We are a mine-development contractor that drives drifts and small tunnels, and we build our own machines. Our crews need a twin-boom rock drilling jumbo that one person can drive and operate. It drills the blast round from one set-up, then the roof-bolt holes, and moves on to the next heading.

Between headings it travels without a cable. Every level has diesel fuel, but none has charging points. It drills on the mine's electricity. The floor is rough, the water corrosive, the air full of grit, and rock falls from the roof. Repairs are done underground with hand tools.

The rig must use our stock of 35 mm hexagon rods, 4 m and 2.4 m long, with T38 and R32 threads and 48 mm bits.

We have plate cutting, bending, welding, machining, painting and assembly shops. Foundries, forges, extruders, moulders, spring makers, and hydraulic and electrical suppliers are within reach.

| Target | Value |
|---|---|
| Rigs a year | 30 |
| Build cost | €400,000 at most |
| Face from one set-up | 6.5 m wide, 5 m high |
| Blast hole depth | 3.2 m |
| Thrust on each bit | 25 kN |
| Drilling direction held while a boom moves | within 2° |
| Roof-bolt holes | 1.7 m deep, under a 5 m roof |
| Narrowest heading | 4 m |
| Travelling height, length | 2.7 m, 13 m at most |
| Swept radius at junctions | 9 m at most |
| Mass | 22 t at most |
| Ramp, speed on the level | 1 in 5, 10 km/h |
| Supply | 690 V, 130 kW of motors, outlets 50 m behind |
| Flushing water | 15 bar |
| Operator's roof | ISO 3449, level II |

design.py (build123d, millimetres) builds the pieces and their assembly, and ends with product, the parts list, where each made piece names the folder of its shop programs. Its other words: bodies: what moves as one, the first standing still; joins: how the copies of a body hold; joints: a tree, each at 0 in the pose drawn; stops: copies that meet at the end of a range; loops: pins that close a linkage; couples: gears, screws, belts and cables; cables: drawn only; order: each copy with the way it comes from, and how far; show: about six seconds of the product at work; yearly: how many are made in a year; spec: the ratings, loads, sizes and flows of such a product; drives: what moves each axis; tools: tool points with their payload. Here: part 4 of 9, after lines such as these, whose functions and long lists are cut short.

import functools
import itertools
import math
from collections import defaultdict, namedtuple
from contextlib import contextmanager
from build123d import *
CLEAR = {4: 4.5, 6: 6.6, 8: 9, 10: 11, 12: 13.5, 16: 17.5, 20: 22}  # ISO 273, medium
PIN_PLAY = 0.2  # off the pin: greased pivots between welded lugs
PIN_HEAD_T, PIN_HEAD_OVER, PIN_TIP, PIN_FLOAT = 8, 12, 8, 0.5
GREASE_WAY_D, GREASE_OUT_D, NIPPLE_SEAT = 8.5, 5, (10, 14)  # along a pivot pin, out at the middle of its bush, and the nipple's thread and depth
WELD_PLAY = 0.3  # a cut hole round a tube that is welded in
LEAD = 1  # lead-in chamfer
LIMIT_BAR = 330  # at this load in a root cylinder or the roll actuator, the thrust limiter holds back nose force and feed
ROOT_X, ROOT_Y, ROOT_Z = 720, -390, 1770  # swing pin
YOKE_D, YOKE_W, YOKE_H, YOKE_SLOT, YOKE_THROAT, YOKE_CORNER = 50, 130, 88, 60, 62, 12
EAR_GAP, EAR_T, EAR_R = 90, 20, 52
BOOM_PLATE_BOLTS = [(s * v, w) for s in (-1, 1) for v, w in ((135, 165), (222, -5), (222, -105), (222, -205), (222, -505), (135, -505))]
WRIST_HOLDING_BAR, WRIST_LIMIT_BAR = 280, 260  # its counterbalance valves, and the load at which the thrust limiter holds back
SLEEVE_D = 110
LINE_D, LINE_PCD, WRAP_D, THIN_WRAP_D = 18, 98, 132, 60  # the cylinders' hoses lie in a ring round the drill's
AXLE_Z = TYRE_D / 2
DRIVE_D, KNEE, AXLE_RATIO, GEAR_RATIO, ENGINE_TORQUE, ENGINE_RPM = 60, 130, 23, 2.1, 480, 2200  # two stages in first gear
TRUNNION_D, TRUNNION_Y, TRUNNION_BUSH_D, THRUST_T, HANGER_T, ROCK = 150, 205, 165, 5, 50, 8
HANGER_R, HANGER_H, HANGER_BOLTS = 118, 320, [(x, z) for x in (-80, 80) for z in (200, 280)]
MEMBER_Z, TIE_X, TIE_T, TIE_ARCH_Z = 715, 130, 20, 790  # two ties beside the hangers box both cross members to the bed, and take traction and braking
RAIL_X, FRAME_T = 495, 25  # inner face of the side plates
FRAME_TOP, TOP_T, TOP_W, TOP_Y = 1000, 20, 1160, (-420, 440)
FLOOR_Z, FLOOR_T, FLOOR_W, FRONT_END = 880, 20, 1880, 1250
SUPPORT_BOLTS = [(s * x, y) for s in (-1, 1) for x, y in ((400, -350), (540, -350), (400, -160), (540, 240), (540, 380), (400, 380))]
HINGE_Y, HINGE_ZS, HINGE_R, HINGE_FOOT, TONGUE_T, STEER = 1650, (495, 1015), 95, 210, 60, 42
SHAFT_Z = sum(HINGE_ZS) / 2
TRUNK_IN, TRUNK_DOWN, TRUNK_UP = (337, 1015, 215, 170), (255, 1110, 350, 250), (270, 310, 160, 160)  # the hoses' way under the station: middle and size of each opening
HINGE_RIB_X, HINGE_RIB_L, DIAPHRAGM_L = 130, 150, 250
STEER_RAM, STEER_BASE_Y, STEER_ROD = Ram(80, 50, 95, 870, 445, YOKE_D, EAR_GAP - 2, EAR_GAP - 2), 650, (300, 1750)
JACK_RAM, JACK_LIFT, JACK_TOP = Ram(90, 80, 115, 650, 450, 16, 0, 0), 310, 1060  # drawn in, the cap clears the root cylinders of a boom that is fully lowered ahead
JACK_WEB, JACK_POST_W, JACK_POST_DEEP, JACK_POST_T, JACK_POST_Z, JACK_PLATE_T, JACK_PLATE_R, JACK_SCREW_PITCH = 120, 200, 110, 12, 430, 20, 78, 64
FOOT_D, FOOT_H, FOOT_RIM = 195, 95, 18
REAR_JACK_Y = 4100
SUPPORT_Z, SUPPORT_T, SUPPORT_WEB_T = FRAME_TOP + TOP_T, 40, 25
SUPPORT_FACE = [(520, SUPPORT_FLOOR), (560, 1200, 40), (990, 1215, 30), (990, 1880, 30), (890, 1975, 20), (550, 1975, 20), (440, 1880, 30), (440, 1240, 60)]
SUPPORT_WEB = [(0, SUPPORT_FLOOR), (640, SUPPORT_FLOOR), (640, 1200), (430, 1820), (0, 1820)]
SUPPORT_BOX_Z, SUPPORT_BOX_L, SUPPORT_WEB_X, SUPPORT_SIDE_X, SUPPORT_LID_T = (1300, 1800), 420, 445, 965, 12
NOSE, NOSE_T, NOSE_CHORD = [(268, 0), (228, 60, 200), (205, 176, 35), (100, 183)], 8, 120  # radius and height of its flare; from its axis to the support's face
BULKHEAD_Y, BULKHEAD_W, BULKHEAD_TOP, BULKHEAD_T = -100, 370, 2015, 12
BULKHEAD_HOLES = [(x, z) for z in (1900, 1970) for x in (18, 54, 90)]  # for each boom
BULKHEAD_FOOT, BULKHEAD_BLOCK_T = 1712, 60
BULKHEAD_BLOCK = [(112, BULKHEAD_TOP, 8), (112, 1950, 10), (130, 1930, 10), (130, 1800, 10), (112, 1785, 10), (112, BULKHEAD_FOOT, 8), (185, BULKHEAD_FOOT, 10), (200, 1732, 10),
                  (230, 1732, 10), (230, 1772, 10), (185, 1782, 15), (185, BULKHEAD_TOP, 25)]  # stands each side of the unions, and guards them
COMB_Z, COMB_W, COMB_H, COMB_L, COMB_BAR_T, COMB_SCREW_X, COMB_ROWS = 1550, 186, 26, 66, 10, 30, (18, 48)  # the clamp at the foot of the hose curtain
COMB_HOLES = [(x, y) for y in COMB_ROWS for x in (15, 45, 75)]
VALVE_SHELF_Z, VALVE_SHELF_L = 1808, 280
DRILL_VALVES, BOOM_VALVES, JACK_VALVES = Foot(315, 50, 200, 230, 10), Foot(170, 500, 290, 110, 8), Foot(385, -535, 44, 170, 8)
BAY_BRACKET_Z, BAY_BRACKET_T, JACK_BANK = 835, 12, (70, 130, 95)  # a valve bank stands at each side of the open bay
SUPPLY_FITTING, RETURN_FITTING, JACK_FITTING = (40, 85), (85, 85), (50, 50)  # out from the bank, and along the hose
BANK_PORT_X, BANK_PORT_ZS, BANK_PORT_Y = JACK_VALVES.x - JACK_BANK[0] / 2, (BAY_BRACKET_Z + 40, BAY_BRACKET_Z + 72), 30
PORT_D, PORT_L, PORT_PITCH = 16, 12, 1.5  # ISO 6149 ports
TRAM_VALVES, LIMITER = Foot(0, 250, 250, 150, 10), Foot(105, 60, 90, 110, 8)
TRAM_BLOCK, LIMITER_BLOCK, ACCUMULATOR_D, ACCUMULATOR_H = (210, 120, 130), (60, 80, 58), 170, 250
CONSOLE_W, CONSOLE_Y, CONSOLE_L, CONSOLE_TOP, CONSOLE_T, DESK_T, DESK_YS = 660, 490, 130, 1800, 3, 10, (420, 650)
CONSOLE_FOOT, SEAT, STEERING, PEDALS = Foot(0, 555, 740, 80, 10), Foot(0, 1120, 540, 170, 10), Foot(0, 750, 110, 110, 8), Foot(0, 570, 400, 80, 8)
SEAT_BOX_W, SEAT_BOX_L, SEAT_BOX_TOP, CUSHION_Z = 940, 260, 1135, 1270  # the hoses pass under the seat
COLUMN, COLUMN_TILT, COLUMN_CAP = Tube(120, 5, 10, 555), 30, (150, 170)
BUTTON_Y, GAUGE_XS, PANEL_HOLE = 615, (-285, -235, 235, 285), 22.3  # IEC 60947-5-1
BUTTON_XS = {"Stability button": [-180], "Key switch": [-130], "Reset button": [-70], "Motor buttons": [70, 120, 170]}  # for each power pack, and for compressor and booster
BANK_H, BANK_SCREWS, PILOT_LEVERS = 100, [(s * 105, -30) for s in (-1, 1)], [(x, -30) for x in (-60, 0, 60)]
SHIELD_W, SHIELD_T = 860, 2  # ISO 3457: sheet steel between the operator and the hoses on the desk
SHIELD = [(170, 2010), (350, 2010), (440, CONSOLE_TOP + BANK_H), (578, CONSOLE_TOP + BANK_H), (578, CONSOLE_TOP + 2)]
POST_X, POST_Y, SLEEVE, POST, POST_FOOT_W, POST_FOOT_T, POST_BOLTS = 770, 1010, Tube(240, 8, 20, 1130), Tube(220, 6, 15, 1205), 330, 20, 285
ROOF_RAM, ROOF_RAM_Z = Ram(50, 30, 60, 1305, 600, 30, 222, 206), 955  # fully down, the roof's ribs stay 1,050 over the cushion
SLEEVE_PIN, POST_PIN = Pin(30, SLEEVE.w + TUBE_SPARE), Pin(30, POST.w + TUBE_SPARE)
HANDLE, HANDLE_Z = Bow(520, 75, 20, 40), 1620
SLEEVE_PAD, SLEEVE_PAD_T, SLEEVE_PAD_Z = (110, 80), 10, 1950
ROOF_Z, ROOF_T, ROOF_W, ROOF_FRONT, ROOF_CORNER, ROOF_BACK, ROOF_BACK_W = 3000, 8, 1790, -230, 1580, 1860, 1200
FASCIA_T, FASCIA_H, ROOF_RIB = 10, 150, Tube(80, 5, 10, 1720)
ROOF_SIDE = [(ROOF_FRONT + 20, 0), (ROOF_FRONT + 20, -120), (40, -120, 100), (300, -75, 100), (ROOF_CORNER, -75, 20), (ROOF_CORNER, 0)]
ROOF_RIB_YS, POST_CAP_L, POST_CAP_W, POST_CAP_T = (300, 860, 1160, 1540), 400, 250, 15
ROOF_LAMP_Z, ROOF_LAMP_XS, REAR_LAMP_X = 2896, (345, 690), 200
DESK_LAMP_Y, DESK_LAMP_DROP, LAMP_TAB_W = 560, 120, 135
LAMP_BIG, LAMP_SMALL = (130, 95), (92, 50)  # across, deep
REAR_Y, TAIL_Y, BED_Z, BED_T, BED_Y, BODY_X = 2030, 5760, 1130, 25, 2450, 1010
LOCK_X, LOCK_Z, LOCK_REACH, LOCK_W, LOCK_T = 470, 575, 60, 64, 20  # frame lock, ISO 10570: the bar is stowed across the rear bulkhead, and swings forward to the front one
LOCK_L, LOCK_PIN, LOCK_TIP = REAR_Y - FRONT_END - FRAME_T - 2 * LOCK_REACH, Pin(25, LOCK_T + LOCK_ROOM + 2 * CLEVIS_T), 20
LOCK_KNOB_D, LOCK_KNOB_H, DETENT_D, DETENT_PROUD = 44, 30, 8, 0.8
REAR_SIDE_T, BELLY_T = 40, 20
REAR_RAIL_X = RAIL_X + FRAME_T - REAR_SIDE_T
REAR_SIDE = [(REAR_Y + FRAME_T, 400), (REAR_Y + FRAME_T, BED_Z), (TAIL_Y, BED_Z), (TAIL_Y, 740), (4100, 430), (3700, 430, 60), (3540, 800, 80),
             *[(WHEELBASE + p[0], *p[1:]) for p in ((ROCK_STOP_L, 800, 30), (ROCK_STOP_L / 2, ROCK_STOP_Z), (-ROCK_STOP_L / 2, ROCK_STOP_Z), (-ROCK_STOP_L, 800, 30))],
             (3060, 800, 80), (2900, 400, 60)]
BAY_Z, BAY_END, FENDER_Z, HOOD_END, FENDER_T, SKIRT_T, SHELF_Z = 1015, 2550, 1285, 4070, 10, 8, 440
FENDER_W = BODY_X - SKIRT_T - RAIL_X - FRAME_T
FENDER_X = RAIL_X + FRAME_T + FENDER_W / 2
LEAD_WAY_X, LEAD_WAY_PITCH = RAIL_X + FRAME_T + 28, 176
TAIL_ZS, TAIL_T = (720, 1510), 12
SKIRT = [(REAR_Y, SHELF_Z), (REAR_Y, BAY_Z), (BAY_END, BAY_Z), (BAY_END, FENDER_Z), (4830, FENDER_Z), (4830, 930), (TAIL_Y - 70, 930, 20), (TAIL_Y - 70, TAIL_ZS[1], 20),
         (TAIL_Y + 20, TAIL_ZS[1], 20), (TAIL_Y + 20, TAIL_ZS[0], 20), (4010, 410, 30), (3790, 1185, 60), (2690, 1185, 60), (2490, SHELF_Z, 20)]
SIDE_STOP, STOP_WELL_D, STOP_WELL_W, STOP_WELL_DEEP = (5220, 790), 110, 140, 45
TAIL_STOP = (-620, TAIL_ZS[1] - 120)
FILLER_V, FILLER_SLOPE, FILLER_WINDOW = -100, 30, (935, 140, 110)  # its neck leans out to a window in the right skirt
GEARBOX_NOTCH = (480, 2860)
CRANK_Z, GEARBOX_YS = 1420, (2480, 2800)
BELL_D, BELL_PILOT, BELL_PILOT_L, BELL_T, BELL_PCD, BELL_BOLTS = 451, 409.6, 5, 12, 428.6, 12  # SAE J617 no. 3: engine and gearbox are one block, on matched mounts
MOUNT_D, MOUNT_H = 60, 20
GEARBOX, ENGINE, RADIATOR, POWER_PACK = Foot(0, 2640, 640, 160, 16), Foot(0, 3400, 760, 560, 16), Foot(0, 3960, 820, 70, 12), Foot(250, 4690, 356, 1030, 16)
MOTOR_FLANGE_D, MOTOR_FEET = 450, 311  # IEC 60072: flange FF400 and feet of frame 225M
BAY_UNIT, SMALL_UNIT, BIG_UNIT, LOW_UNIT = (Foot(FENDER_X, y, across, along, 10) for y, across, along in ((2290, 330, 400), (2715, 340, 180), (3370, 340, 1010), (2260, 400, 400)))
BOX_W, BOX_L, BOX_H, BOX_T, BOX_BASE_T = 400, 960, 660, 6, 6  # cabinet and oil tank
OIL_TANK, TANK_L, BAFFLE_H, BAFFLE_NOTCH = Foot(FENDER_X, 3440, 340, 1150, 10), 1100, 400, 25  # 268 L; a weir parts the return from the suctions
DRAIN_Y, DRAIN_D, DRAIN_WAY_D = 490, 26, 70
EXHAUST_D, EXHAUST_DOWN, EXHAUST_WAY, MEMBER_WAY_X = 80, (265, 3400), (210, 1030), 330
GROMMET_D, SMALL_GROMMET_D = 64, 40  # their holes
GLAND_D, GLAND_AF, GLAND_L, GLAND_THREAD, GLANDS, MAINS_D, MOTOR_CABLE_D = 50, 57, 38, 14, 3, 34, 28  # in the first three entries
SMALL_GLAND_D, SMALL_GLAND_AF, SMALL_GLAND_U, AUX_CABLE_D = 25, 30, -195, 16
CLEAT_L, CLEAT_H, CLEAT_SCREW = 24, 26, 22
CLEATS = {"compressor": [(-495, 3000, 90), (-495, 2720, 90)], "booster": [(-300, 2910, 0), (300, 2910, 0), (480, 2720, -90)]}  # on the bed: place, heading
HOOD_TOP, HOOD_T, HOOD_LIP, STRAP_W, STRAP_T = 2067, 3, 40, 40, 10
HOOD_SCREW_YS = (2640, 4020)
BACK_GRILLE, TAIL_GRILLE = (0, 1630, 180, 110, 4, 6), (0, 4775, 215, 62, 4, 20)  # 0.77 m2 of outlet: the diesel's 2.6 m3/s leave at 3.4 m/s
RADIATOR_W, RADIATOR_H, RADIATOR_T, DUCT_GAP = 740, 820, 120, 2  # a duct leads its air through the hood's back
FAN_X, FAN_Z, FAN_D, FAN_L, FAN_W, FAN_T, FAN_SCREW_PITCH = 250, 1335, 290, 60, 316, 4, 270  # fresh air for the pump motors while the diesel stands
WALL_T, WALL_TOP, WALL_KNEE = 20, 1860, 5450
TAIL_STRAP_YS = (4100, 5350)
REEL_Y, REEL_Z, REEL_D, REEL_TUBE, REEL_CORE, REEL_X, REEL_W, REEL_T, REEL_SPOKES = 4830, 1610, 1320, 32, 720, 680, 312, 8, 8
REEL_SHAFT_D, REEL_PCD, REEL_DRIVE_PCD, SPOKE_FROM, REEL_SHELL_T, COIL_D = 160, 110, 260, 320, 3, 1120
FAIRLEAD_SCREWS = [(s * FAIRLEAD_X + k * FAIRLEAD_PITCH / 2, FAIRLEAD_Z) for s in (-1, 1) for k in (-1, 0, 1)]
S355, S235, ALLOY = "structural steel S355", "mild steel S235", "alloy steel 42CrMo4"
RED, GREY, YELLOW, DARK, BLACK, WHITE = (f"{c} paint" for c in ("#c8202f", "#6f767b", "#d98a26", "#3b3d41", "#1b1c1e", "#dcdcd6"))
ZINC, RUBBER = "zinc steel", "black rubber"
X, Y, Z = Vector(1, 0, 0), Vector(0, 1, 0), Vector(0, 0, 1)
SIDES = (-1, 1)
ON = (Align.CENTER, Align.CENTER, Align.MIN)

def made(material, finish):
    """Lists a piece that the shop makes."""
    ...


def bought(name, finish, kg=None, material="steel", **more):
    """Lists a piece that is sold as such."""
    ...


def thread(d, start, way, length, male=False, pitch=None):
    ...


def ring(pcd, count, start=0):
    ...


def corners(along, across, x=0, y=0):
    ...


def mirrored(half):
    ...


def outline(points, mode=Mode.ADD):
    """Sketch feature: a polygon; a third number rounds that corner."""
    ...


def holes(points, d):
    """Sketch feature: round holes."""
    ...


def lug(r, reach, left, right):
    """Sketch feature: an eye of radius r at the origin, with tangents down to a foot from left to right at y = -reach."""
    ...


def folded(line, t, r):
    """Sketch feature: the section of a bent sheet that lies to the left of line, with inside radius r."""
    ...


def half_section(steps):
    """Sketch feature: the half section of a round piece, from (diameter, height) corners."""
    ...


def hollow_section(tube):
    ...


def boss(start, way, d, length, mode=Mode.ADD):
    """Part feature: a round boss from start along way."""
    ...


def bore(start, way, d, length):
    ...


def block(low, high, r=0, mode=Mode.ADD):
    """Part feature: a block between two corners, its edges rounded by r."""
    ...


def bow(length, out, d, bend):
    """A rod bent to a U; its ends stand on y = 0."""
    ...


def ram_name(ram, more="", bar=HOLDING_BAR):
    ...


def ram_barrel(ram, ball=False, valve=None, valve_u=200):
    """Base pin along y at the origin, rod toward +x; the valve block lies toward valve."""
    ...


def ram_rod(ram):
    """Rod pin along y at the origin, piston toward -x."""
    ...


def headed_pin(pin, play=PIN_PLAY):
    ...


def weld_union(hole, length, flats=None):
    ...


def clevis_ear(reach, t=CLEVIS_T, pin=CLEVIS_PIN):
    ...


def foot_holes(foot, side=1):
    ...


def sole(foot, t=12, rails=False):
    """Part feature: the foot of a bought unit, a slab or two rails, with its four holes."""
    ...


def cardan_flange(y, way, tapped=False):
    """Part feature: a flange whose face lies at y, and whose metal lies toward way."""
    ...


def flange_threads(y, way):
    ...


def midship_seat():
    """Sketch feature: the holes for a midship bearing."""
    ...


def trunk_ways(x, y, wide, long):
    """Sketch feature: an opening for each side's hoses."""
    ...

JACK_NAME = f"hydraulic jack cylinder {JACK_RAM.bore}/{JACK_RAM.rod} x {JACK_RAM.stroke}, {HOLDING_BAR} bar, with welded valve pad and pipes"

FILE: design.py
@bought(JACK_NAME, "chrome", threads=[thread(20, (0, 0, 0), Z, 40)])
def make_jack_rod():
    with BuildPart() as rod:
        with BuildSketch(Plane.XZ):
            top = JACK_TOP - 40 - JACK_LIFT - FOOT_H
            half_section([(20, 0), (JACK_RAM.rod, 0), (JACK_RAM.rod, top - 50), (JACK_RAM.bore - 0.1, top - 50), (JACK_RAM.bore - 0.1, top), (0, top), (0, 40), (20, 40)])
        revolve(axis=Axis.Z)
    return rod.part


@made(S355, ZINC)
def make_jack_foot():
    with BuildPart() as foot:
        with BuildSketch(Plane.XZ):
            half_section([(46, 0), (FOOT_D - 4, 0), (FOOT_D, 2), (FOOT_D, FOOT_RIM), (JACK_RAM.rod + 25, FOOT_H - 35), (JACK_RAM.rod, FOOT_H), (CLEAR[20], FOOT_H), (CLEAR[20], FOOT_H - 40), (46, FOOT_H - 40)])
        revolve(axis=Axis.Z)
    return foot.part


# ================================================================ boom support


@made(S355, RED)
def make_support_base():
    with BuildPart() as base:
        with BuildSketch():
            outline(mirrored([(TOP_W / 2 - 2, TOP_Y[0], 30), (TOP_W / 2 - 2, TOP_Y[1] - 10, 30)]))
            holes(SUPPORT_BOLTS, CLEAR[20])
            holes(foot_holes(TRAM_VALVES), TRAM_VALVES.d)
            trunk_ways(*TRUNK_UP)
        extrude(amount=SUPPORT_T)
    return base.part


@made(S355, RED)
def make_support_face():
    with BuildPart() as part:
        with BuildSketch():
            outline(mirrored(SUPPORT_FACE))
            holes([(s * ROOT_X + v, ROOT_Z + w) for s in SIDES for v, w in BOOM_PLATE_BOLTS], 20)
        extrude(amount=SUPPORT_T)
    return part.part


@made(S355, RED)
def make_support_web():
    with BuildPart() as web:
        with BuildSketch():
            outline(SUPPORT_WEB)
        extrude(amount=SUPPORT_WEB_T)
    return web.part


@made(S355, RED)
def make_support_side():
    with BuildPart() as part:
        with BuildSketch():
            outline([(0, SUPPORT_BOX_Z[0] - 70), (SUPPORT_BOX_L, SUPPORT_BOX_Z[0] - 20, 20), (SUPPORT_BOX_L, SUPPORT_BOX_Z[1] + 20, 20), (0, SUPPORT_BOX_Z[1] + 20)])
        extrude(amount=SUPPORT_WEB_T)
    return part.part


@made(S355, RED)
def make_support_wrapper():
    with BuildPart() as wrapper:
        with BuildSketch(Plane.YZ):
            folded([(0, SUPPORT_BOX_Z[0]), (SUPPORT_BOX_L - 15, SUPPORT_BOX_Z[0]), (SUPPORT_BOX_L - 15, SUPPORT_BOX_Z[1]), (0, SUPPORT_BOX_Z[1])], SUPPORT_LID_T, 3 * SUPPORT_LID_T)
        extrude(amount=(SUPPORT_SIDE_X - SUPPORT_WEB_X - SUPPORT_WEB_T) / 2, both=True)
    return wrapper.part


def nose_bell(wall=0, below=0):
    """A flared half bell that stands on z = 0 with its back on y = 0, or with wall the room inside it."""
    (foot, _), (waist, waist_z, flare), (shoulder, shoulder_z, edge), (crown, top) = NOSE
    with BuildPart() as bell:
        with BuildSketch(Plane.XZ.offset(-NOSE_CHORD)):
            outline([(0, 0), (foot - 1.2 * wall, 0), (waist - wall, waist_z - 0.4 * wall, flare + wall), (shoulder - wall, shoulder_z - wall, edge - wall), (crown, top - wall), (0, top - wall)])
            if below:
                Rectangle(foot - 1.2 * wall, below, align=(Align.MIN, Align.MAX))
        revolve(axis=Axis((0, NOSE_CHORD, 0), Z))
        split(bisect_by=Plane.XZ, keep=Keep.TOP)
    return bell.part


@made("cast steel", RED)
def make_nose_shell():
    with BuildPart() as nose:
        add(nose_bell())
        add(nose_bell(NOSE_T), mode=Mode.SUBTRACT)
    return nose.part


@made(S235, RED)
def make_hose_bulkhead():
    with BuildPart() as bulkhead:
        with BuildSketch():
            tongue = [(COMB_SCREW_X + 20, COMB_Z - COMB_H / 2, 5), (COMB_SCREW_X + 20, COMB_Z + COMB_H / 2, 5), (22, COMB_Z + COMB_H / 2, 10), (22, BULKHEAD_FOOT + 50, 20),
                      (BULKHEAD_BLOCK[0][0], BULKHEAD_FOOT + 50, 20), (BULKHEAD_BLOCK[0][0], BULKHEAD_FOOT, 8)]
            outline(mirrored([*tongue, (BULKHEAD_W / 2, BULKHEAD_FOOT, 15), (BULKHEAD_W / 2, BULKHEAD_TOP, 25)]))
            holes([(s * COMB_SCREW_X, COMB_Z) for s in SIDES], 8)
            holes([(s * x, z) for s in SIDES for x, z in BULKHEAD_HOLES], LINE_D + 8)
        extrude(amount=BULKHEAD_T)
    return bulkhead.part


@made(S235, RED)
def make_bulkhead_block():
    with BuildPart() as part:
        with BuildSketch():
            outline(BULKHEAD_BLOCK)
        extrude(amount=BULKHEAD_BLOCK_T)
    return part.part


@bought("stacked multiple hose clamp, 2 x 6 hoses of 18", "black plastic", material="PP")
def make_hose_comb():
    with BuildPart() as comb:
        Box(COMB_W, COMB_H, COMB_L, align=ON)
        for s in SIDES:
            bore((s * COMB_SCREW_X, 0, 0), Z, CLEAR[8], COMB_L)
            for x, out in COMB_HOLES:
                bore((s * x, -COMB_H / 2, out), Y, LINE_D, COMB_H)
    return comb.part


@made(S235, RED)
def make_clamp_bar():
    with BuildPart() as bar:
        with BuildSketch():
            RectangleRounded(COMB_W, COMB_H + 4, 5)
            holes([(s * COMB_SCREW_X, 0) for s in SIDES], CLEAR[8])
        extrude(amount=COMB_BAR_T)
    return bar.part


@bought("weld-in bulkhead union 12 S, unplated, with hose ferrule", "steel")
def make_line_union():
    return weld_union(LINE_D + 8, 32)


@made(S235, RED)
def make_valve_shelf():
    with BuildPart() as shelf:
        with BuildSketch():
            outline(mirrored([(SUPPORT_WEB_X, BULKHEAD_Y + BULKHEAD_T), (SUPPORT_WEB_X, BULKHEAD_Y + BULKHEAD_T + VALVE_SHELF_L)]))
            holes([p for s in SIDES for p in foot_holes(DRILL_VALVES, s)], DRILL_VALVES.d)
            holes([p for s in SIDES for p in foot_holes(LIMITER, s)], LIMITER.d)
        extrude(amount=BULKHEAD_T)
    return shelf.part


@bought("drilling control valve block: percussion, rotation, feed, anti-jamming", WHITE, 48)
def make_drill_valve_block():
    with BuildPart() as part:
        sole(DRILL_VALVES)
        block((-120, -90, 12), (120, 90, 170), 6)
        for x in (-80, 0, 80):
            block((x - 25, -70, 170), (x + 25, 70, 220), 5)
            boss((x, -110, 195), Y, 40, 220)
    return part.part


@bought("hand lever valve bank, 8 sections, 60 L/min, with two checked inlets, 24 V dump valve, parallel-holding block, relief and reducing valves and three pilot levers for the drill", DARK, 16,
        threads=[thread(8, (x, y, BANK_H), -Z, 18) for x, y in BANK_SCREWS])
def make_boom_valve_bank():
    with BuildPart() as bank:
        sole(BOOM_VALVES)
        block((-125, -50, 12), (125, 50, BANK_H), 5)
        for k in range(8):
            boss((30 * k - 105, 20, BANK_H), Z, 9, 140)
            boss((30 * k - 105, 20, 230), Z, 22, 45)
        for x, y in PILOT_LEVERS:
            boss((x, y, BANK_H), Z, 9, 200)
            boss((x, y, 290), Z, 26, 30)
        for x, y in BANK_SCREWS:
            bore((x, y, BANK_H), -Z, 8, 18)
    return bank.part


def on_banks(points):
    return [(s * BOOM_VALVES.x + x, BOOM_VALVES.y + y) for s in SIDES for x, y in points]


@made(S235, BLACK)
def make_hose_shield():
    with BuildPart() as shield:
        with BuildSketch(Plane.YZ):
            folded(SHIELD, SHIELD_T, 1.5 * SHIELD_T)
        extrude(amount=SHIELD_W / 2, both=True)
        with BuildSketch(Plane.XY.offset(CONSOLE_TOP + BANK_H)):
            with Locations(*on_banks([(0, 20)])):
                SlotOverall(240, 28)
            for points, d in ((PILOT_LEVERS, 30), (BANK_SCREWS, CLEAR[8])):
                with Locations(*on_banks(points)):
                    Circle(d / 2)
        extrude(amount=SHIELD_T, mode=Mode.SUBTRACT)
    return shield.part


@bought("tramming valve block, 80 L/min: steering priority, relief at 210 bar, brake charging valve with 3.5 L accumulator, checked outlets for jacks and booms, return gallery", DARK, 30)
def make_tramming_valve_block():
    with BuildPart() as unit:
        sole(TRAM_VALVES)
        Box(*TRAM_BLOCK, align=ON)
        with BuildSketch(Plane.XZ * Pos(0, TRAM_BLOCK[2])):
            outline([(0, 0), (20, 0), (20, 20), (ACCUMULATOR_D / 2, 20, 60), (ACCUMULATOR_D / 2, ACCUMULATOR_H, 60), (0, ACCUMULATOR_H)])
        revolve(axis=Axis.Z)
    return unit.part


@bought(f"pilot relief block with two relief valves: three shuttled load inputs open at {LIMIT_BAR} bar, and two at {WRIST_LIMIT_BAR} bar", ZINC, 3)
def make_thrust_limiter():
    with BuildPart() as unit:
        sole(LIMITER)
        Box(*LIMITER_BLOCK, align=ON)
    return unit.part


BANK_PORTS = [(-JACK_BANK[0] / 2, s * BANK_PORT_Y, z - BAY_BRACKET_Z) for s in SIDES for z in BANK_PORT_ZS]
PORT_STUD = [thread(PORT_D, (0, 0, 0), X, PORT_L, True, PORT_PITCH)]


@bought("solenoid valve bank, 5 sections, 24 V 15 W, with relief valve, and pressure switch on the front jack", "#55585c paint", 8,
        threads=[thread(PORT_D, port, X, PORT_L + 2, pitch=PORT_PITCH) for port in BANK_PORTS])
def make_jack_valve_bank():
    with BuildPart() as bank:
        sole(JACK_VALVES)
        block((-JACK_BANK[0] / 2, -JACK_BANK[1] / 2, 12), (JACK_BANK[0] / 2, JACK_BANK[1] / 2, JACK_BANK[2]), 4)
        with Locations((0, 0, JACK_BANK[2])), GridLocations(0, 25, 1, 5):
            Cylinder(11, 30, align=ON)
        for port in BANK_PORTS:
            bore(port, X, PORT_D, PORT_L + 2)
    return bank.part


def elbow_fitting(reach, rise):
    """Leaves a port at the origin along -x, and turns up to the nut and ferrule of its hose."""
    with BuildPart() as fitting:
        boss((PORT_L, 0, 0), -X, PORT_D, reach + PORT_L)
        boss((-reach, 0, 0), Z, PORT_D, rise)
        block((-reach - 12, -11, -12), (12 - reach, 11, 12))
        boss((-reach, 0, rise - 20), Z, 22, 20)
        for nut in (Plane((0, 0, 0), z_dir=-X), Plane((-reach, 0, rise - 34))):
            with BuildSketch(nut):
                RegularPolygon(11, 6, major_radius=False)
            extrude(amount=12)
    return fitting.part


@bought("adjustable stud elbow M16 x 1.5, ISO 8434-1, with standpipe", ZINC, 0.3, threads=PORT_STUD)
def make_supply_fitting():
    return elbow_fitting(*SUPPLY_FITTING)


@bought("adjustable stud elbow M16 x 1.5, ISO 8434-1, extended, with standpipe", ZINC, 0.3, threads=PORT_STUD)
def make_return_fitting():
    return elbow_fitting(*RETURN_FITTING)


@bought("adjustable stud elbow M16 x 1.5, ISO 8434-1, short", ZINC, 0.3, threads=PORT_STUD)
def make_jack_fitting():
    return elbow_fitting(*JACK_FITTING)


# ================================================================ operator's station and roof


@made(S235, BLACK)
def make_console_shell():
    with BuildPart() as shell:
        with BuildSketch(Plane.YZ):
            folded(mirrored([(-CONSOLE_W / 2, CONSOLE_L), (-CONSOLE_W / 2, 0)]), CONSOLE_T, 2 * CONSOLE_T)
        extrude(amount=CONSOLE_TOP - FLOOR_Z - FLOOR_T - 2 * DESK_T)
        with BuildSketch():
            with Locations((760, 0)):
                RectangleRounded(140, CONSOLE_W - 60, 30)  # way for leads and gauge lines
        extrude(amount=CONSOLE_T, mode=Mode.SUBTRACT)
    return shell.part


@made(S235, BLACK)
def make_console_foot():
    with BuildPart() as foot:
        with BuildSketch():
            RectangleRounded(110, CONSOLE_L, 8)
            holes([(0, s * CONSOLE_FOOT.along / 2) for s in SIDES], CLEAR[10])
        extrude(amount=DESK_T)
    return foot.part


@made(S235, BLACK)
def make_console_desk():
    with BuildPart() as desk:
        with BuildSketch():
            outline(mirrored([(CONSOLE_W / 2 + 15, y, 15) for y in DESK_YS]))
            holes([p for s in SIDES for p in foot_holes(BOOM_VALVES, s)], 8)
            holes([(x, BUTTON_Y) for x in (0, *itertools.chain(*BUTTON_XS.values()))], PANEL_HOLE)
            holes([(x, BUTTON_Y) for x in GAUGE_XS], 10)
        extrude(amount=DESK_T)
    return desk.part


COLUMN_TOP = Pos(0, 0, COLUMN.length) * Rot(-COLUMN_TILT, 0, 0)


@made(S355, GREY)
def make_steering_column():
    with BuildPart() as column:
        with BuildSketch():
            hollow_section(COLUMN)
        extrude(amount=COLUMN.length + COLUMN.w)
        split(bisect_by=Plane(COLUMN_TOP), keep=Keep.BOTTOM)
    return column.part


@made(S235, GREY)
def make_column_cap():
    with BuildPart() as cap:
        with BuildSketch():
            RectangleRounded(*COLUMN_CAP, 10)
            holes([(0, 0)], COLUMN.w - 2 * COLUMN.wall)
            holes(corners(STEERING.across, STEERING.along), STEERING.d)
        extrude(amount=DESK_T)
    return cap.part


@made(S235, GREY)
def make_seat_box():
    with BuildPart() as box:
        with BuildSketch(Plane.YZ):
            folded(mirrored([(-SEAT_BOX_W / 2, SEAT_BOX_L), (-SEAT_BOX_W / 2, 0)]), BOX_T, 2 * BOX_T)
        extrude(amount=SEAT_BOX_TOP - DESK_T - FLOOR_Z - FLOOR_T)
    return box.part


@made(S235, GREY)
def make_seat_plate():
    with BuildPart() as plate:
        with BuildSketch():
            outline(mirrored([(SEAT_BOX_W / 2 + 8, FRONT_END - SEAT_BOX_L - 8, 25), (SEAT_BOX_W / 2 + 8, FRONT_END)]))
            holes(foot_holes(SEAT), SEAT.d)
        extrude(amount=DESK_T)
    return plate.part


@bought("hydrostatic steering unit with column, 320 mm wheel, and column switches for gears, jacks, roof and reels", "black plastic", 11)
def make_steering_unit():
    with BuildPart() as unit:
        sole(STEERING)
        boss((0, 0, 12), Z, 90, 110)
        boss((0, 0, 12), Z, 40, 200)
        with Locations((0, 0, 200)):
            Torus(148, 12)
        with BuildSketch(Plane.XY.offset(195)):
            with PolarLocations(74, 3, 90):
                Rectangle(148, 22)
        extrude(amount=8)
    return unit.part


@bought("brake pedal valve for spring-applied brakes, with parking solenoid and throttle pedal", BLACK, 7)
def make_pedal_unit():
    with BuildPart() as unit:
        sole(PEDALS)
        block((-175, -45, 12), (175, 45, 55), 4)
        for s in SIDES:
            with Locations(Pos(s * 130, 0, 70) * Rot(-25, 0, 0)):
                Box(80, 130, 10)
    return unit.part


@bought("pressure gauge 40 mm, 0 to 400 bar, back entry", "stainless steel", 0.15, threads=[thread(10, (0, 0, 0), -Z, 14, True)])
def make_pressure_gauge():
    with BuildPart() as gauge:
        boss((0, 0, 0), Z, 44, 28)
        bore((0, 0, 25), Z, 38, 3)
        boss((0, 0, 0), -Z, 10, 14)
    return gauge.part


STOP = "mushroom emergency stop for thick panels, IP67, two opening contacts 24 V 4 A"


@bought(STOP, "red plastic", 0.05, "PA6")
def make_stop_button():
    with BuildPart() as button:
        with BuildSketch(Plane.XZ):
            half_section([(0, -20), (22, -20), (22, 0), (30, 0), (30, 16), (40, 18), (40, 28), (30, 33), (0, 33)])
        revolve(axis=Axis.Z)
    return button.part


@bought(STOP, "black plastic", 0.05, "PA6")
def make_stop_contacts():
    with BuildPart() as contacts:
        block((-15, -22, -45), (15, 22, 0))
        bore((0, 0, 0), -Z, 22, 20)
    return contacts.part


OPERATOR_THREAD = [thread(22, (0, 0, 0), -Z, 20, True, 1)]


def panel_operator(*knobs):
    """A 22 mm panel operator, with blocks between those corners on its bezel."""
    with BuildPart() as operator:
        with BuildSketch(Plane.XZ):
            half_section([(0, -20), (22, -20), (22, 0), (30, 0), (30, 10), (0, 10)])
        revolve(axis=Axis.Z)
        for low, high in knobs:
            block(low, high, 1)
    return operator.part


@bought("push button operator 22 mm, IP67", "blue plastic", 0.03, "PA6", threads=OPERATOR_THREAD)
def make_reset_button():
    return panel_operator(((-9, -9, 8), (9, 9, 14)))


@bought("push button operator 22 mm with warning lamp and buzzer, IP67", "yellow plastic", 0.04, "PA6", threads=OPERATOR_THREAD)
def make_stability_button():
    return panel_operator(((-9, -9, 8), (9, 9, 16)))


@bought("twin start and stop push button operator 22 mm, IP67", "green plastic", 0.04, "PA6", threads=OPERATOR_THREAD)
def make_motor_buttons():
    return panel_operator(((-15, -27, 2), (15, 27, 12)), ((-11, -23, 10), (11, -4, 15)), ((-11, 4, 10), (11, 23, 19)))


@bought("key switch operator 22 mm, off, run and start, IP67", "black plastic", 0.06, "PA6", threads=OPERATOR_THREAD)
def make_key_switch():
    return panel_operator(((-2, -11, 8), (2, 11, 36)))


@bought("contact block for a 22 mm operator, two contacts 24 V 4 A, with ring nut", "black plastic", 0.04, "PA6", threads=[thread(22, (0, 0, 0), -Z, 14, pitch=1)])
def make_contact_block():
    with BuildPart() as contacts:
        block((-15, -15, -45), (15, 15, 0))
        bore((0, 0, 0), -Z, 22, 14)
    return contacts.part


@bought("low suspension seat with lap belt", "black plastic", 24, "PP")
def make_operator_seat():
    cushion = CUSHION_Z - SEAT_BOX_TOP
    with BuildPart() as seat:
        sole(SEAT)
        block((-180, -100, 12), (180, 100, cushion - 70), 10)
        block((-230, -110, cushion - 90), (230, 310, cushion), 35)
        block((-220, 230, cushion - 40), (220, 320, cushion + 480), 35)
    return seat.part


@made(S355, YELLOW)
def make_post_foot():
    with BuildPart() as foot:
        with BuildSketch():
            RectangleRounded(POST_FOOT_W, POST_FOOT_W, 20)
            holes(corners(POST_BOLTS, POST_BOLTS), CLEAR[16])
            holes([(0, 0)], 160)
        extrude(amount=POST_FOOT_T)
    return foot.part


@made(S355, YELLOW)
def make_post_sleeve():
    with BuildPart() as sleeve:
        with BuildSketch():
            hollow_section(SLEEVE)
        extrude(amount=SLEEVE.length)
        bore((0, -SLEEVE.w, ROOF_RAM_Z - FLOOR_Z - FLOOR_T - POST_FOOT_T), Y, ROOF_RAM.pin, 2 * SLEEVE.w)
    return sleeve.part


@made(S355, GREY)
def make_roof_post():
    with BuildPart() as post:
        with BuildSketch():
            hollow_section(POST)
        extrude(amount=POST.length)
        bore((0, -POST.w, ROOF_Z - ROOF_RIB.w - POST_CAP_T - ROOF_RAM_Z - ROOF_RAM.closed - ROOF_RAM.stroke), Y, ROOF_RAM.pin, 2 * POST.w)
    return post.part


@made(ALLOY, ZINC)
def make_sleeve_pin():
    return headed_pin(SLEEVE_PIN)


@made(ALLOY, ZINC)
def make_post_pin():
    return headed_pin(POST_PIN)


@bought(ram_name(ROOF_RAM), BLACK)
def make_roof_cylinder_barrel():
    return ram_barrel(ROOF_RAM)


@bought(ram_name(ROOF_RAM), "chrome")
def make_roof_cylinder_rod():
    return ram_rod(ROOF_RAM)


@made(S235, BLACK)
def make_grab_handle():
    return bow(*HANDLE)


@made(S355, YELLOW)
def make_sleeve_pad():  # backs the wall where the post bears on it
    with BuildPart() as pad:
        with BuildSketch():
            RectangleRounded(*SLEEVE_PAD, 8)
        extrude(amount=SLEEVE_PAD_T)
    return pad.part


@made(S355, DARK)
def make_roof_plate():
    with BuildPart() as plate:
        with BuildSketch():
            outline(mirrored([(ROOF_W / 2, ROOF_FRONT, 15), (ROOF_W / 2, ROOF_CORNER, 40), (ROOF_BACK_W / 2, ROOF_BACK, 40)]))
        extrude(amount=ROOF_T)
    return plate.part


@made(S355, GREY)
def make_roof_side():
    with BuildPart() as part:
        with BuildSketch():
            outline(ROOF_SIDE)
        extrude(amount=FASCIA_T)
    return part.part


@made(S355, DARK)
def make_roof_fascia():
    with BuildPart() as fascia:
        with BuildSketch():
            outline(mirrored([(ROOF_W / 2 - 45, -FASCIA_H, 15), (ROOF_W / 2 - 5, 0)]))
            holes([(s * x, ROOF_LAMP_Z - ROOF_Z) for s in SIDES for x in ROOF_LAMP_XS], 10)
        extrude(amount=FASCIA_T)
    return fascia.part


@made(S355, DARK)
def make_roof_back():
    with BuildPart() as back:
        with BuildSketch():
            outline(mirrored([(REAR_LAMP_X - 20, -55), (REAR_LAMP_X - 20, -135, 8), (REAR_LAMP_X + 20, -135, 8), (REAR_LAMP_X + 20, -55), (ROOF_BACK_W / 2, -55, 10), (ROOF_BACK_W / 2, 0)]))
            holes([(s * REAR_LAMP_X, ROOF_LAMP_Z - 10 - ROOF_Z) for s in SIDES], 10)
        extrude(amount=FASCIA_T)
    return back.part


@made(S355, DARK)
def make_lamp_tab():
    with BuildPart() as tab:
        with BuildSketch():
            outline(mirrored([(LAMP_TAB_W / 2, -DESK_LAMP_DROP - 40, 10), (LAMP_TAB_W / 2, 0)]))
            holes([(0, -DESK_LAMP_DROP)], 10)
        extrude(amount=FASCIA_T)
    return tab.part


@made(S355, DARK)
def make_roof_rib():
    with BuildPart() as rib:
        with BuildSketch():
            hollow_section(ROOF_RIB)
        extrude(amount=ROOF_RIB.length)
    return rib.part


@made(S355, DARK)
def make_post_cap():
    with BuildPart() as cap:
        with BuildSketch():
            RectangleRounded(POST_CAP_W, POST_CAP_L, 15)
            holes([(0, 0)], 170)  # way for the lamps' leads
        extrude(amount=POST_CAP_T)
    return cap.part


def work_lamp(across, deep):
    with BuildPart() as lamp:
        with BuildSketch():
            RectangleRounded(across, across, 14)
        extrude(amount=deep)
        chamfer(lamp.edges().group_by(Axis.Z)[0], 10)
        with BuildSketch(Plane.XY.offset(deep)):
            RectangleRounded(across - 10, across - 10, 10)
        extrude(amount=-4, mode=Mode.SUBTRACT)
        boss((0, 0, 0), -Z, 10, 14)
    return lamp.part


def lamp_lens(across, deep):
    with BuildPart() as lens:
        with BuildSketch(Plane.XY.offset(deep - 4)):
            RectangleRounded(across - 10, across - 10, 10)
        extrude(amount=6)
    return lens.part


@bought("LED flood lamp 24 V 70 W, hollow M10 stud", BLACK, 1.9, "aluminium", threads=[thread(10, (0, 0, 0), -Z, 14, True)])
def make_flood_lamp():
    return work_lamp(*LAMP_BIG)


@bought("LED flood lamp 24 V 70 W, hollow M10 stud", "white plastic", material="PC")
def make_flood_lens():
    return lamp_lens(*LAMP_BIG)


@bought("LED work lamp 24 V 30 W, hollow M10 stud", BLACK, 0.6, "aluminium", threads=[thread(10, (0, 0, 0), -Z, 14, True)])
def make_spot_lamp():
    return work_lamp(*LAMP_SMALL)


@bought("LED work lamp 24 V 30 W, hollow M10 stud", "white plastic", material="PC")
def make_spot_lens():
    return lamp_lens(*LAMP_SMALL)

# ================================================================ rear frame


@made(S355, GREY)
def make_rear_side():
    with BuildPart() as part:
        with BuildSketch():
            outline(REAR_SIDE)
        extrude(amount=REAR_SIDE_T)
    return part.part


BELLY = Vector(0, *REAR_SIDE[3]) - Vector(0, *REAR_SIDE[4])


@made(S355, GREY)
def make_belly_plate():
    with BuildPart() as plate:
        with BuildSketch():
            outline(mirrored([(REAR_RAIL_X, 140), (REAR_RAIL_X, round(BELLY.length, -1) - 30)]))
            holes([(0, 240)], 60)  # drain
        extrude(amount=BELLY_T)
    return plate.part


@made(S355, GREY)
def make_rear_bulkhead():
    with BuildPart() as bulkhead:
        with BuildSketch():
            outline(mirrored([(RAIL_X + FRAME_T, 385, 10), (RAIL_X + FRAME_T, BED_Z, 10)]))
            midship_seat()
        extrude(amount=FRAME_T)
    return bulkhead.part


@made(S355, GREY)
def make_rear_diaphragm():
    with BuildPart() as diaphragm:
        with BuildSketch():
            Rectangle(2 * REAR_RAIL_X, DIAPHRAGM_L, align=(Align.CENTER, Align.MIN))
        extrude(amount=FRAME_T)
    return diaphragm.part


TONGUE_R, TONGUE_GREASE = HINGE_R + 10, Y.rotate(Axis.Z, -60)  # grease goes in at the rim, midway between the sleeve's two welds


@made(S355, GREY)
def make_hinge_tongue():
    with BuildPart() as tongue:
        with BuildSketch():
            lug(TONGUE_R, REAR_Y - HINGE_Y, -HINGE_FOOT, HINGE_FOOT)
            holes([(0, 0)], SLEEVE_D + WELD_PLAY)
        extrude(amount=TONGUE_T)
        for d, depth in (NIPPLE_SEAT, (GREASE_WAY_D, TONGUE_R)):
            bore(TONGUE_GREASE * TONGUE_R + Z * TONGUE_T / 2, -TONGUE_GREASE, d, depth)
    return tongue.part


@made(S355, GREY)
def make_lock_ear():
    return clevis_ear(LOCK_REACH, pin=LOCK_PIN)


@made(S355, RED)
def make_lock_bar():
    with BuildPart() as bar:
        with BuildSketch():
            SlotCenterToCenter(LOCK_L, LOCK_W)
            holes([(s * LOCK_L / 2, 0) for s in SIDES], LOCK_PIN.d)
        extrude(amount=LOCK_T)
    return bar.part


@bought(f"detent pin {LOCK_PIN.d} x {LOCK_PIN.grip} with knob and two sprung balls, stainless, 290 kN double shear", "stainless steel")
def make_lock_pin():
    d, tip = LOCK_PIN.d - PIN_PLAY / 2, LOCK_PIN.grip + LOCK_TIP
    ball_at = (LOCK_PIN.d - DETENT_D) / 2 + DETENT_PROUD
    past_edge = math.sqrt((DETENT_D / 2)**2 - (LOCK_PIN.d / 2 - ball_at)**2)
    with BuildPart() as pin:
        with BuildSketch(Plane.XZ):
            half_section([(0, -LOCK_KNOB_H), (LOCK_KNOB_D, -LOCK_KNOB_H), (LOCK_KNOB_D, 8 - LOCK_KNOB_H), (d, 12 - LOCK_KNOB_H), (d, -5), (d + PIN_HEAD_OVER, -5),
                          (d + PIN_HEAD_OVER, 0), (d, 0), (d, tip - 4 * LEAD), (d - 8 * LEAD, tip), (0, tip)])
        revolve(axis=Axis.Z)
        with Locations(*[(0, s * ball_at, LOCK_PIN.grip + past_edge) for s in SIDES]):
            Sphere(DETENT_D / 2)
    return pin.part


@made(S355, GREY)
def make_steering_ear():
    with BuildPart() as ear:
        with BuildSketch():
            lug(EAR_R + 5, REAR_Y - STEER_ROD[1], -100, 100)
            holes([(0, 0)], YOKE_D)
        extrude(amount=EAR_T)
    return ear.part


@made(S355, GREY)
def make_cross_member():
    with BuildPart() as member:
        with BuildSketch():
            outline(mirrored([(230, MEMBER_Z, 40), (REAR_RAIL_X, 830), (REAR_RAIL_X, BED_Z)]))
            holes([(s * MEMBER_WAY_X, EXHAUST_WAY[1]) for s in SIDES], 80)  # ways for the hoses of jacks and brakes
            holes([EXHAUST_WAY], EXHAUST_D + 20)
            holes([(x, AXLE_Z + z) for x, z in HANGER_BOLTS], CLEAR[20])
        extrude(amount=FRAME_T)
    return member.part


@made(S355, GREY)
def make_member_tie():
    half = TRUNNION_Y + HANGER_T
    with BuildPart() as tie:
        with BuildSketch():
            outline(mirrored([(100, TIE_ARCH_Z, 80), (half - 70, MEMBER_Z, 30), (half, MEMBER_Z), (half, BED_Z)]))
        extrude(amount=TIE_T)
    return tie.part


@made(S355, GREY)
def make_machine_bed():
    with BuildPart() as bed:
        with BuildSketch():
            outline(mirrored([(GEARBOX_NOTCH[0] / 2, GEARBOX_NOTCH[1], 30), (GEARBOX_NOTCH[0] / 2, BED_Y), (RAIL_X + FRAME_T, BED_Y), (RAIL_X + FRAME_T, TAIL_Y)]))
            holes(foot_holes(GEARBOX) + foot_holes(ENGINE) + foot_holes(POWER_PACK) + foot_holes(POWER_PACK, -1), 16)
            holes(foot_holes(RADIATOR), RADIATOR.d)
            holes(CLEAT_SCREWS, 8)
            holes([(s * (REAR_RAIL_X - JACK_WEB), REAR_JACK_Y) for s in SIDES], 130)  # over the jacks
            holes([EXHAUST_DOWN], EXHAUST_D + 40)
        extrude(amount=BED_T)
    return bed.part


@made(S235, GREY)
def make_fender():
    with BuildPart() as fender:
        with BuildSketch(Plane.YZ):
            folded([(HOOD_END, 950), (HOOD_END, FENDER_Z), (BAY_END, FENDER_Z), (BAY_END, BAY_Z), (REAR_Y, BAY_Z)], FENDER_T, 1.5 * FENDER_T)
        extrude(amount=FENDER_W / 2, both=True)
        for foot, z in ((BAY_UNIT, BAY_Z), (SMALL_UNIT, FENDER_Z), (BIG_UNIT, FENDER_Z), (OIL_TANK, FENDER_Z)):
            for x, y in foot_holes(foot, 0):
                bore((x, y, z), -Z, foot.d, FENDER_T)
        bore((0, OIL_TANK.y + DRAIN_Y, FENDER_Z), -Z, DRAIN_WAY_D, FENDER_T)
        for y in HOOD_SCREW_YS:
            for s in SIDES:
                bore((s * (BODY_X - HOOD_T - STRAP_W / 2 - FENDER_X), y, FENDER_Z), -Z, 8, FENDER_T)
        for x, y in corners(2 * (FENDER_X - LEAD_WAY_X), LEAD_WAY_PITCH, 0, LOW_UNIT.y):
            bore((x, y, BAY_Z), -Z, SMALL_GROMMET_D, FENDER_T)  # way for the battery leads and the fuel hose
    return fender.part


def grommet_section(hole, t):
    """Sketch feature: a grommet whose flange lies on a sheet of thickness t, with its lip behind it."""
    half_section([(hole - 4, 3), (hole + 8, 3), (hole + 8, 0), (hole, 0), (hole, -t), (hole + 1.5, -t), (hole - 2, -t - 4), (hole - 4, -t - 4)])


@bought("open grommet for a 40 mm hole in 10 mm plate", RUBBER, material="rubber EPDM")
def make_small_grommet():
    with BuildPart() as grommet:
        with BuildSketch(Plane.XZ):
            grommet_section(SMALL_GROMMET_D, FENDER_T)
        revolve(axis=Axis.Z)
    return grommet.part


def gland(d, flats, cable):
    with BuildPart() as body:
        with BuildSketch():
            RegularPolygon(flats / 2, 6, major_radius=False, rotation=30)
        extrude(amount=GLAND_L)
        boss((0, 0, 0), -Z, d, GLAND_THREAD)
        bore((0, 0, GLAND_L), -Z, cable + 1, GLAND_L + GLAND_THREAD)
    return body.part


def gland_nut(d, flats):
    with BuildPart() as nut:
        with BuildSketch():
            RegularPolygon(flats / 2, 6, major_radius=False, rotation=30)
            holes([(0, 0)], d)
        extrude(amount=6)
    return nut.part


@bought("brass cable gland M50 x 1.5 with strain relief, for 27 to 35 mm, IP68", "brass", material="brass", threads=[thread(GLAND_D, (0, 0, 0), -Z, GLAND_THREAD, True, 1.5)])
def make_cable_gland():
    return gland(GLAND_D, GLAND_AF, MAINS_D)


@bought("brass lock nut M50 x 1.5 for a cable gland", "brass", material="brass", threads=[thread(GLAND_D, (0, 0, 0), Z, 6, pitch=1.5)])
def make_gland_nut():
    return gland_nut(GLAND_D, GLAND_AF)


@bought("brass cable gland M25 x 1.5 with strain relief, for 9 to 17 mm, IP68", "brass", material="brass", threads=[thread(SMALL_GLAND_D, (0, 0, 0), -Z, GLAND_THREAD, True, 1.5)])
def make_small_gland():
    return gland(SMALL_GLAND_D, SMALL_GLAND_AF, AUX_CABLE_D)


@bought("brass lock nut M25 x 1.5 for a cable gland", "brass", material="brass", threads=[thread(SMALL_GLAND_D, (0, 0, 0), Z, 6, pitch=1.5)])
def make_small_gland_nut():
    return gland_nut(SMALL_GLAND_D, SMALL_GLAND_AF)


CLEAT_SEATS = {name: [Pos(x, y, BED_Z + BED_T) * Rot(0, 0, heading) for x, y, heading in places] for name, places in CLEATS.items()}
CLEAT_SCREWS = [tuple((seat * Pos(0, -CLEAT_SCREW, 0)).position)[:2] for seat in itertools.chain(*CLEAT_SEATS.values())]


@bought("single-bolt cable cleat for 16 mm", "black plastic", material="PA6")
def make_cable_cleat():
    with BuildPart() as cleat:
        block((-CLEAT_L / 2, -CLEAT_SCREW - CLEAT_L / 2, 0), (CLEAT_L / 2, CLEAT_H / 2, CLEAT_H))
        bore((-CLEAT_L, 0, CLEAT_H / 2), X, AUX_CABLE_D, 2 * CLEAT_L)
        bore((0, -CLEAT_SCREW, 0), Z, CLEAR[8], CLEAT_H)
    return cleat.part


@bought("membrane grommet for a 64 mm hole in 6 mm plate", RUBBER, material="rubber EPDM")
def make_grommet():  # the leads are pushed through its membrane
    with BuildPart() as grommet:
        with BuildSketch(Plane.XZ):
            grommet_section(GROMMET_D, BOX_T)
        revolve(axis=Axis.Z)
        boss((0, 0, 0), -Z, GROMMET_D - 2, 1.5)
    return grommet.part


def skirt_outline():
    outline(SKIRT)
    holes([(REEL_Y, REEL_Z)], REEL_D + 60)


@made(S235, GREY)
def make_side_skirt():
    with BuildPart() as skirt:
        with BuildSketch():
            skirt_outline()
            holes([SIDE_STOP], STOP_WELL_D)
        extrude(amount=SKIRT_T)
    return skirt.part


@made(S235, GREY)
def make_filler_skirt():
    with BuildPart() as skirt:
        with BuildSketch():
            skirt_outline()
            with Locations((LOW_UNIT.y, FILLER_WINDOW[0])):
                RectangleRounded(*FILLER_WINDOW[1:], 30, mode=Mode.SUBTRACT)
        extrude(amount=SKIRT_T)
    return skirt.part


@made(S235, GREY)
def make_stop_well():
    with BuildPart() as well:
        with BuildSketch(Plane.YZ):
            folded(mirrored([(-STOP_WELL_W / 2, STOP_WELL_DEEP), (-STOP_WELL_W / 2, 0)]), HOOD_T, 1.5 * HOOD_T)
        extrude(amount=STOP_WELL_W / 2, both=True)
        bore((0, 0, 0), Z, PANEL_HOLE, HOOD_T)
    return well.part


@made(S235, GREY)
def make_low_shelf():
    with BuildPart() as shelf:
        with BuildSketch():
            outline(mirrored([(FENDER_W / 2, REAR_Y), (FENDER_W / 2, BAY_END - 65)]))
            holes(foot_holes(LOW_UNIT, 0), LOW_UNIT.d)
        extrude(amount=FENDER_T)
    return shelf.part


@made(S235, GREY)
def make_tail_plate():
    with BuildPart() as plate:
        with BuildSketch():
            outline(mirrored([(BODY_X - SKIRT_T, TAIL_ZS[0] + 5), (BODY_X - SKIRT_T, TAIL_ZS[1])]))
            holes([(s * 800, TAIL_ZS[1] - 120) for s in SIDES], 10)
            holes([TAIL_STOP], PANEL_HOLE)
            holes(FAIRLEAD_SCREWS, 12)
            holes([(s * FAN_X, FAN_Z) for s in SIDES], FAN_D)
            holes(FAN_SCREWS, 8)
            holes([EXHAUST_WAY], EXHAUST_D + 20)
        extrude(amount=TAIL_T)
    return plate.part


@made(S235, YELLOW)
def make_reel_wall():
    with BuildPart() as wall:
        with BuildSketch():
            outline([(HOOD_END + 5, BED_Z + BED_T), (TAIL_Y, BED_Z + BED_T), (TAIL_Y, TAIL_ZS[1]), (WALL_KNEE, WALL_TOP, 30), (HOOD_END + 5, WALL_TOP)])
            holes([(REEL_Y + y, REEL_Z + z) for y, z in ring(REEL_DRIVE_PCD, 4, 45)], 16)
            holes([(REEL_Y, REEL_Z)], 160)
            holes([(TAIL_Y - 160, TAIL_ZS[1] - 115)], 60)
        extrude(amount=WALL_T)
    return wall.part


TAB_X = RAIL_X + FRAME_T - WALL_T - STRAP_W


@made(S235, YELLOW)
def make_cover_tab():
    with BuildPart() as tab:
        with BuildSketch():
            Rectangle(1.5 * STRAP_W, STRAP_W, align=(Align.MAX, Align.CENTER))
            holes([(-STRAP_W, 0)], 8)
        extrude(amount=STRAP_T)
    return tab.part


@made(S235, YELLOW)
def make_tail_cover():
    with BuildPart() as cover:
        with BuildSketch(Plane.YZ):
            folded([(HOOD_END + 5, WALL_TOP), (WALL_KNEE + 2, WALL_TOP), (TAIL_Y, TAIL_ZS[1] + 2)], HOOD_T, 2 * HOOD_T)
        extrude(amount=RAIL_X + FRAME_T, both=True)
        for y in TAIL_STRAP_YS:
            for s in SIDES:
                bore((s * TAB_X, y, WALL_TOP), Z, CLEAR[8], HOOD_T)
        with BuildSketch(Plane.XY.offset(WALL_TOP)):
            grille(*TAIL_GRILLE, mode=Mode.ADD)  # outlet for the cooling air
        extrude(amount=HOOD_T, mode=Mode.SUBTRACT)
    return cover.part


# ================================================================ power plant

CRANK_H = CRANK_Z - BED_Z - BED_T
DIESEL = "diesel engine, 4 cylinders, 110 kW at 2200 rpm, SAE 3 housing, on stiff bonded rubber mounts"
BELL_SCREWS = [(x, CRANK_H + z) for x, z in ring(BELL_PCD, BELL_BOLTS, 180 / BELL_BOLTS)]


def bearer(foot, y):
    """Part feature: a cross bearer on two rubber mounts."""
    for s in SIDES:
        boss((s * foot.across / 2, y, 20), Z, MOUNT_D, MOUNT_H)
    block((-(foot.across + MOUNT_D) / 2, y - 35, 20 + MOUNT_H), ((foot.across + MOUNT_D) / 2, y + 35, 70))


@bought(DIESEL, "#4a5560 paint", 480, "cast iron", threads=[thread(10, (x, -400, z), Y, 24) for x, z in BELL_SCREWS])
def make_diesel_engine():
    with BuildPart() as engine:
        sole(ENGINE, 20, rails=True)
        for s in SIDES:
            bearer(ENGINE, s * 190)
        block((-140, -330, 40), (140, 330, 200), 25)  # sump
        block((-180, -360, 180), (180, 360, 620), 25)
        block((-125, -345, 600), (125, 345, 780), 30)  # head and rocker cover
        boss((0, -400, CRANK_H), Y, BELL_D, 60)  # flywheel housing, SAE 3
        boss((0, 350, 450), Y, 110, 90)
        boss((0, 430, 450), Y, 520, 25)  # fan
        boss((235, -300, 620), Y, 130, 560)  # exhaust purifier
        block((100, -200, 590), (220, 200, 650))
        boss((-255, -330, 700), Y, 200, 420)  # air cleaner
        block((-220, -150, 660), (-100, -50, 730))
        boss((-225, -340, 260), Y, 110, 250)  # starter
        boss((-240, 180, 450), Y, 140, 170)  # alternator
        bore((0, -400, CRANK_H), Y, BELL_PILOT, BELL_PILOT_L + 1)
        for x, z in BELL_SCREWS:
            bore((x, -400, z), Y, 10, 24)
        bore((0, -400, CRANK_H), Y, 380, 45.1)
        bore((0, -400, CRANK_H), Y, 80.1, 700)
    return engine.part


@bought(DIESEL, "steel", 60)
def make_engine_crankshaft():
    with BuildPart() as crankshaft:
        with BuildSketch(Plane.XZ):
            half_section([(0, 0.1), (360, 0.1), (360, 45), (80, 45), (80, 699), (0, 699)])
        revolve(axis=Axis.Z)
        block((-20, -20, 0), (20, 20, 42), mode=Mode.SUBTRACT)
    return crankshaft.part


GEAR_FRONT, GEAR_BACK, GEAR_BELL = (y - GEARBOX.y for y in (*GEARBOX_YS, ENGINE.y - 400))
LAY_Z = (CRANK_Z + SHAFT_Z) / 2
BIG_GEAR_D, SMALL_GEAR_D, BIG_GEAR_Y, GEAR_W = LAY_Z - SHAFT_Z - 0.2, SHAFT_Z - AXLE_Z - 0.2, -80, 40
POWERSHIFT = "powershift gearbox with torque converter, drop box, tramming pump and SAE 3 bell, on stiff bonded rubber mounts"


@bought(POWERSHIFT, "#4a5560 paint", 290, "cast iron")
def make_transmission():
    with BuildPart() as transmission:
        sole(GEARBOX, 20, rails=True)
        bearer(GEARBOX, 0)
        block((-200, GEAR_FRONT + 35, -720), (200, GEAR_BACK - 35, 470), 40)
        with BuildSketch(Plane.XY.offset(CRANK_H)):
            back, tip, pilot = GEAR_BELL - BELL_T, GEAR_BELL + BELL_PILOT_L, BELL_PILOT / 2 - 0.05
            outline([(0, 100), (150, 100), (195, 290), (195, back), (BELL_D / 2, back), (BELL_D / 2, GEAR_BELL), (pilot, GEAR_BELL), (pilot, tip - LEAD), (pilot - LEAD, tip),
                     (190, tip), (190, GEAR_BELL), (0, GEAR_BELL)])
        revolve(axis=Axis((0, 0, CRANK_H), Y))
        for x, z in BELL_SCREWS:
            bore((x, GEAR_BELL, z), -Y, CLEAR[10], BELL_T)
        boss((0, GEAR_FRONT + 50, CRANK_H), -Y, 150, 220)
        block((-170, BIG_GEAR_Y - 0.2, -690), (170, GEAR_W + 0.2, 440), mode=Mode.SUBTRACT)
        for z, way in ((CRANK_Z, Y), (SHAFT_Z, -Y), (AXLE_Z, Y)):
            bore((0, 0, z - CRANK_Z + CRANK_H), way, DRIVE_D + 0.1, GEAR_BELL)
    return transmission.part


@bought(POWERSHIFT, "steel")
def make_gearbox_input():
    with BuildPart() as input:
        boss((0, BIG_GEAR_Y, 0), Y, BIG_GEAR_D, GEAR_W)
        boss((0, BIG_GEAR_Y, 0), Y, DRIVE_D, GEAR_BELL - BIG_GEAR_Y)
        block((-19.95, GEAR_BELL, -19.95), (19.95, GEAR_BELL + 40, 19.95))  # its spline
    return input.part


@bought(POWERSHIFT, "steel")
def make_gearbox_layshaft():
    with BuildPart() as layshaft:
        boss((0, BIG_GEAR_Y, 0), Y, BIG_GEAR_D, GEAR_W)
        boss((0, BIG_GEAR_Y, 0), Y, 150, GEAR_W - BIG_GEAR_Y)  # clutch drum
    return layshaft.part


@bought(POWERSHIFT, "steel", threads=flange_threads(GEAR_FRONT, Y))
def make_front_output():
    with BuildPart() as output:
        boss((0, GEAR_FRONT, 0), Y, DRIVE_D, -GEAR_FRONT)
        boss((0, BIG_GEAR_Y, 0), Y, BIG_GEAR_D, GEAR_W)
        boss((0, 0, 0), Y, SMALL_GEAR_D, GEAR_W)
        cardan_flange(GEAR_FRONT, Y, tapped=True)
    return output.part


@bought(POWERSHIFT, "steel", threads=flange_threads(GEAR_BACK, -Y))
def make_rear_output():
    with BuildPart() as output:
        boss((0, 0, 0), Y, DRIVE_D, GEAR_BACK)
        boss((0, 0, 0), Y, SMALL_GEAR_D, GEAR_W)
        cardan_flange(GEAR_BACK, -Y, tapped=True)
    return output.part


@bought("radiator with coolers for charge air, converter oil and hydraulic oil", BLACK, 60, "aluminium")
def make_radiator():
    with BuildPart() as radiator:
        sole(RADIATOR)
        block((-RADIATOR_W / 2, -RADIATOR_T / 2, 12), (RADIATOR_W / 2, RADIATOR_T / 2, RADIATOR_H), 15)
        bore((0, -60, 450), Y, 560, 25)
    return radiator.part


@bought("motor-pump set: high-output motor IEC 225M B35 with flange FF400, 55 kW, 690 V, with piston pumps of 110 and 60 cm3", "#35577d paint", 540, "cast iron")
def make_power_pack():
    with BuildPart() as pack:
        sole(POWER_PACK, 25, rails=True)
        for s in SIDES:
            block((-POWER_PACK.across / 2, s * MOTOR_FEET / 2 - 45, 20), (POWER_PACK.across / 2, s * MOTOR_FEET / 2 + 45, 130))
        with BuildSketch(Plane.XY.offset(250)):
            outline([(0, -460), (190, -460), (225, -420), (225, -300), (205, -300), (205, 330), (MOTOR_FLANGE_D / 2, 330), (MOTOR_FLANGE_D / 2, 370), (130, 520), (0, 520)])
        revolve(axis=Axis((0, 0, 250), Y))
        with BuildSketch(Plane.XZ.offset(290)):
            with Locations((0, 250)), PolarLocations(213, 20, 9):
                Rectangle(30, 8)  # fins
        extrude(amount=-600)
        block((-110, -250, 440), (110, 0, 570), 12)  # terminal box
        block((-105, 510, 140), (105, 790, 370), 25)  # percussion pump
        block((-80, 770, 170), (80, 980, 330), 20)  # rotation pump
    return pack.part


@bought("screw compressor 7.5 kW, 690 V, 1 m3/min at 7 bar", "#35577d paint", 120, "cast iron")
def make_compressor():
    with BuildPart() as compressor:
        sole(BAY_UNIT)
        boss((-30, -170, 150), Y, 270, 340)
        block((-120, -120, 12), (100, 120, 60))
        block((-110, -140, 270), (70, 140, 430), 25)
        boss((40, 40, 400), Z, 180, 330)  # oil separator
    return compressor.part


@bought("multistage water pump 11 kW, 690 V, 100 L/min at 15 bar, with pressure switch", "#35577d paint", 130, "cast iron")
def make_water_booster():
    with BuildPart() as booster:
        sole(BAY_UNIT)
        boss((0, -170, 80), Y, 90, 340)
        boss((0, 0, 12), Z, 170, 480)
        boss((0, 0, 480), Z, 280, 400)
    return booster.part


@bought("water-cooled oil cooler, two shells, 60 kW", "steel", 45)
def make_oil_cooler():
    with BuildPart() as cooler:
        sole(SMALL_UNIT)
        for s in SIDES:
            boss((s * 72, 0, 12), Z, 130, 560)
    return cooler.part


@bought("shank oil lubricator with grease pump, air driven", WHITE, 14, "aluminium")
def make_lubricator():
    with BuildPart() as lubricator:
        sole(SMALL_UNIT)
        block((-130, -70, 12), (130, 70, 110), 10)
        for s in SIDES:
            boss((s * 65, 0, 100), Z, 120, 260)
    return lubricator.part


@bought("two batteries 12 V 120 Ah in series, in their tray, with pole covers, isolator and 40 A fuse", "black plastic", 70, "PP")
def make_battery_pack():
    with BuildPart() as pack:
        sole(LOW_UNIT)
        for s in SIDES:
            block((-215, s * 88 - 86, 10), (215, s * 88 + 86, 235), 6)
            for x in (-170, 170):
                boss((x, s * 88, 230), Z, 18, 25)
    return pack.part


def base_plate(foot):
    RectangleRounded(foot.across + 70, foot.along + 35, 10)
    holes(corners(foot.across, foot.along), CLEAR[foot.d])
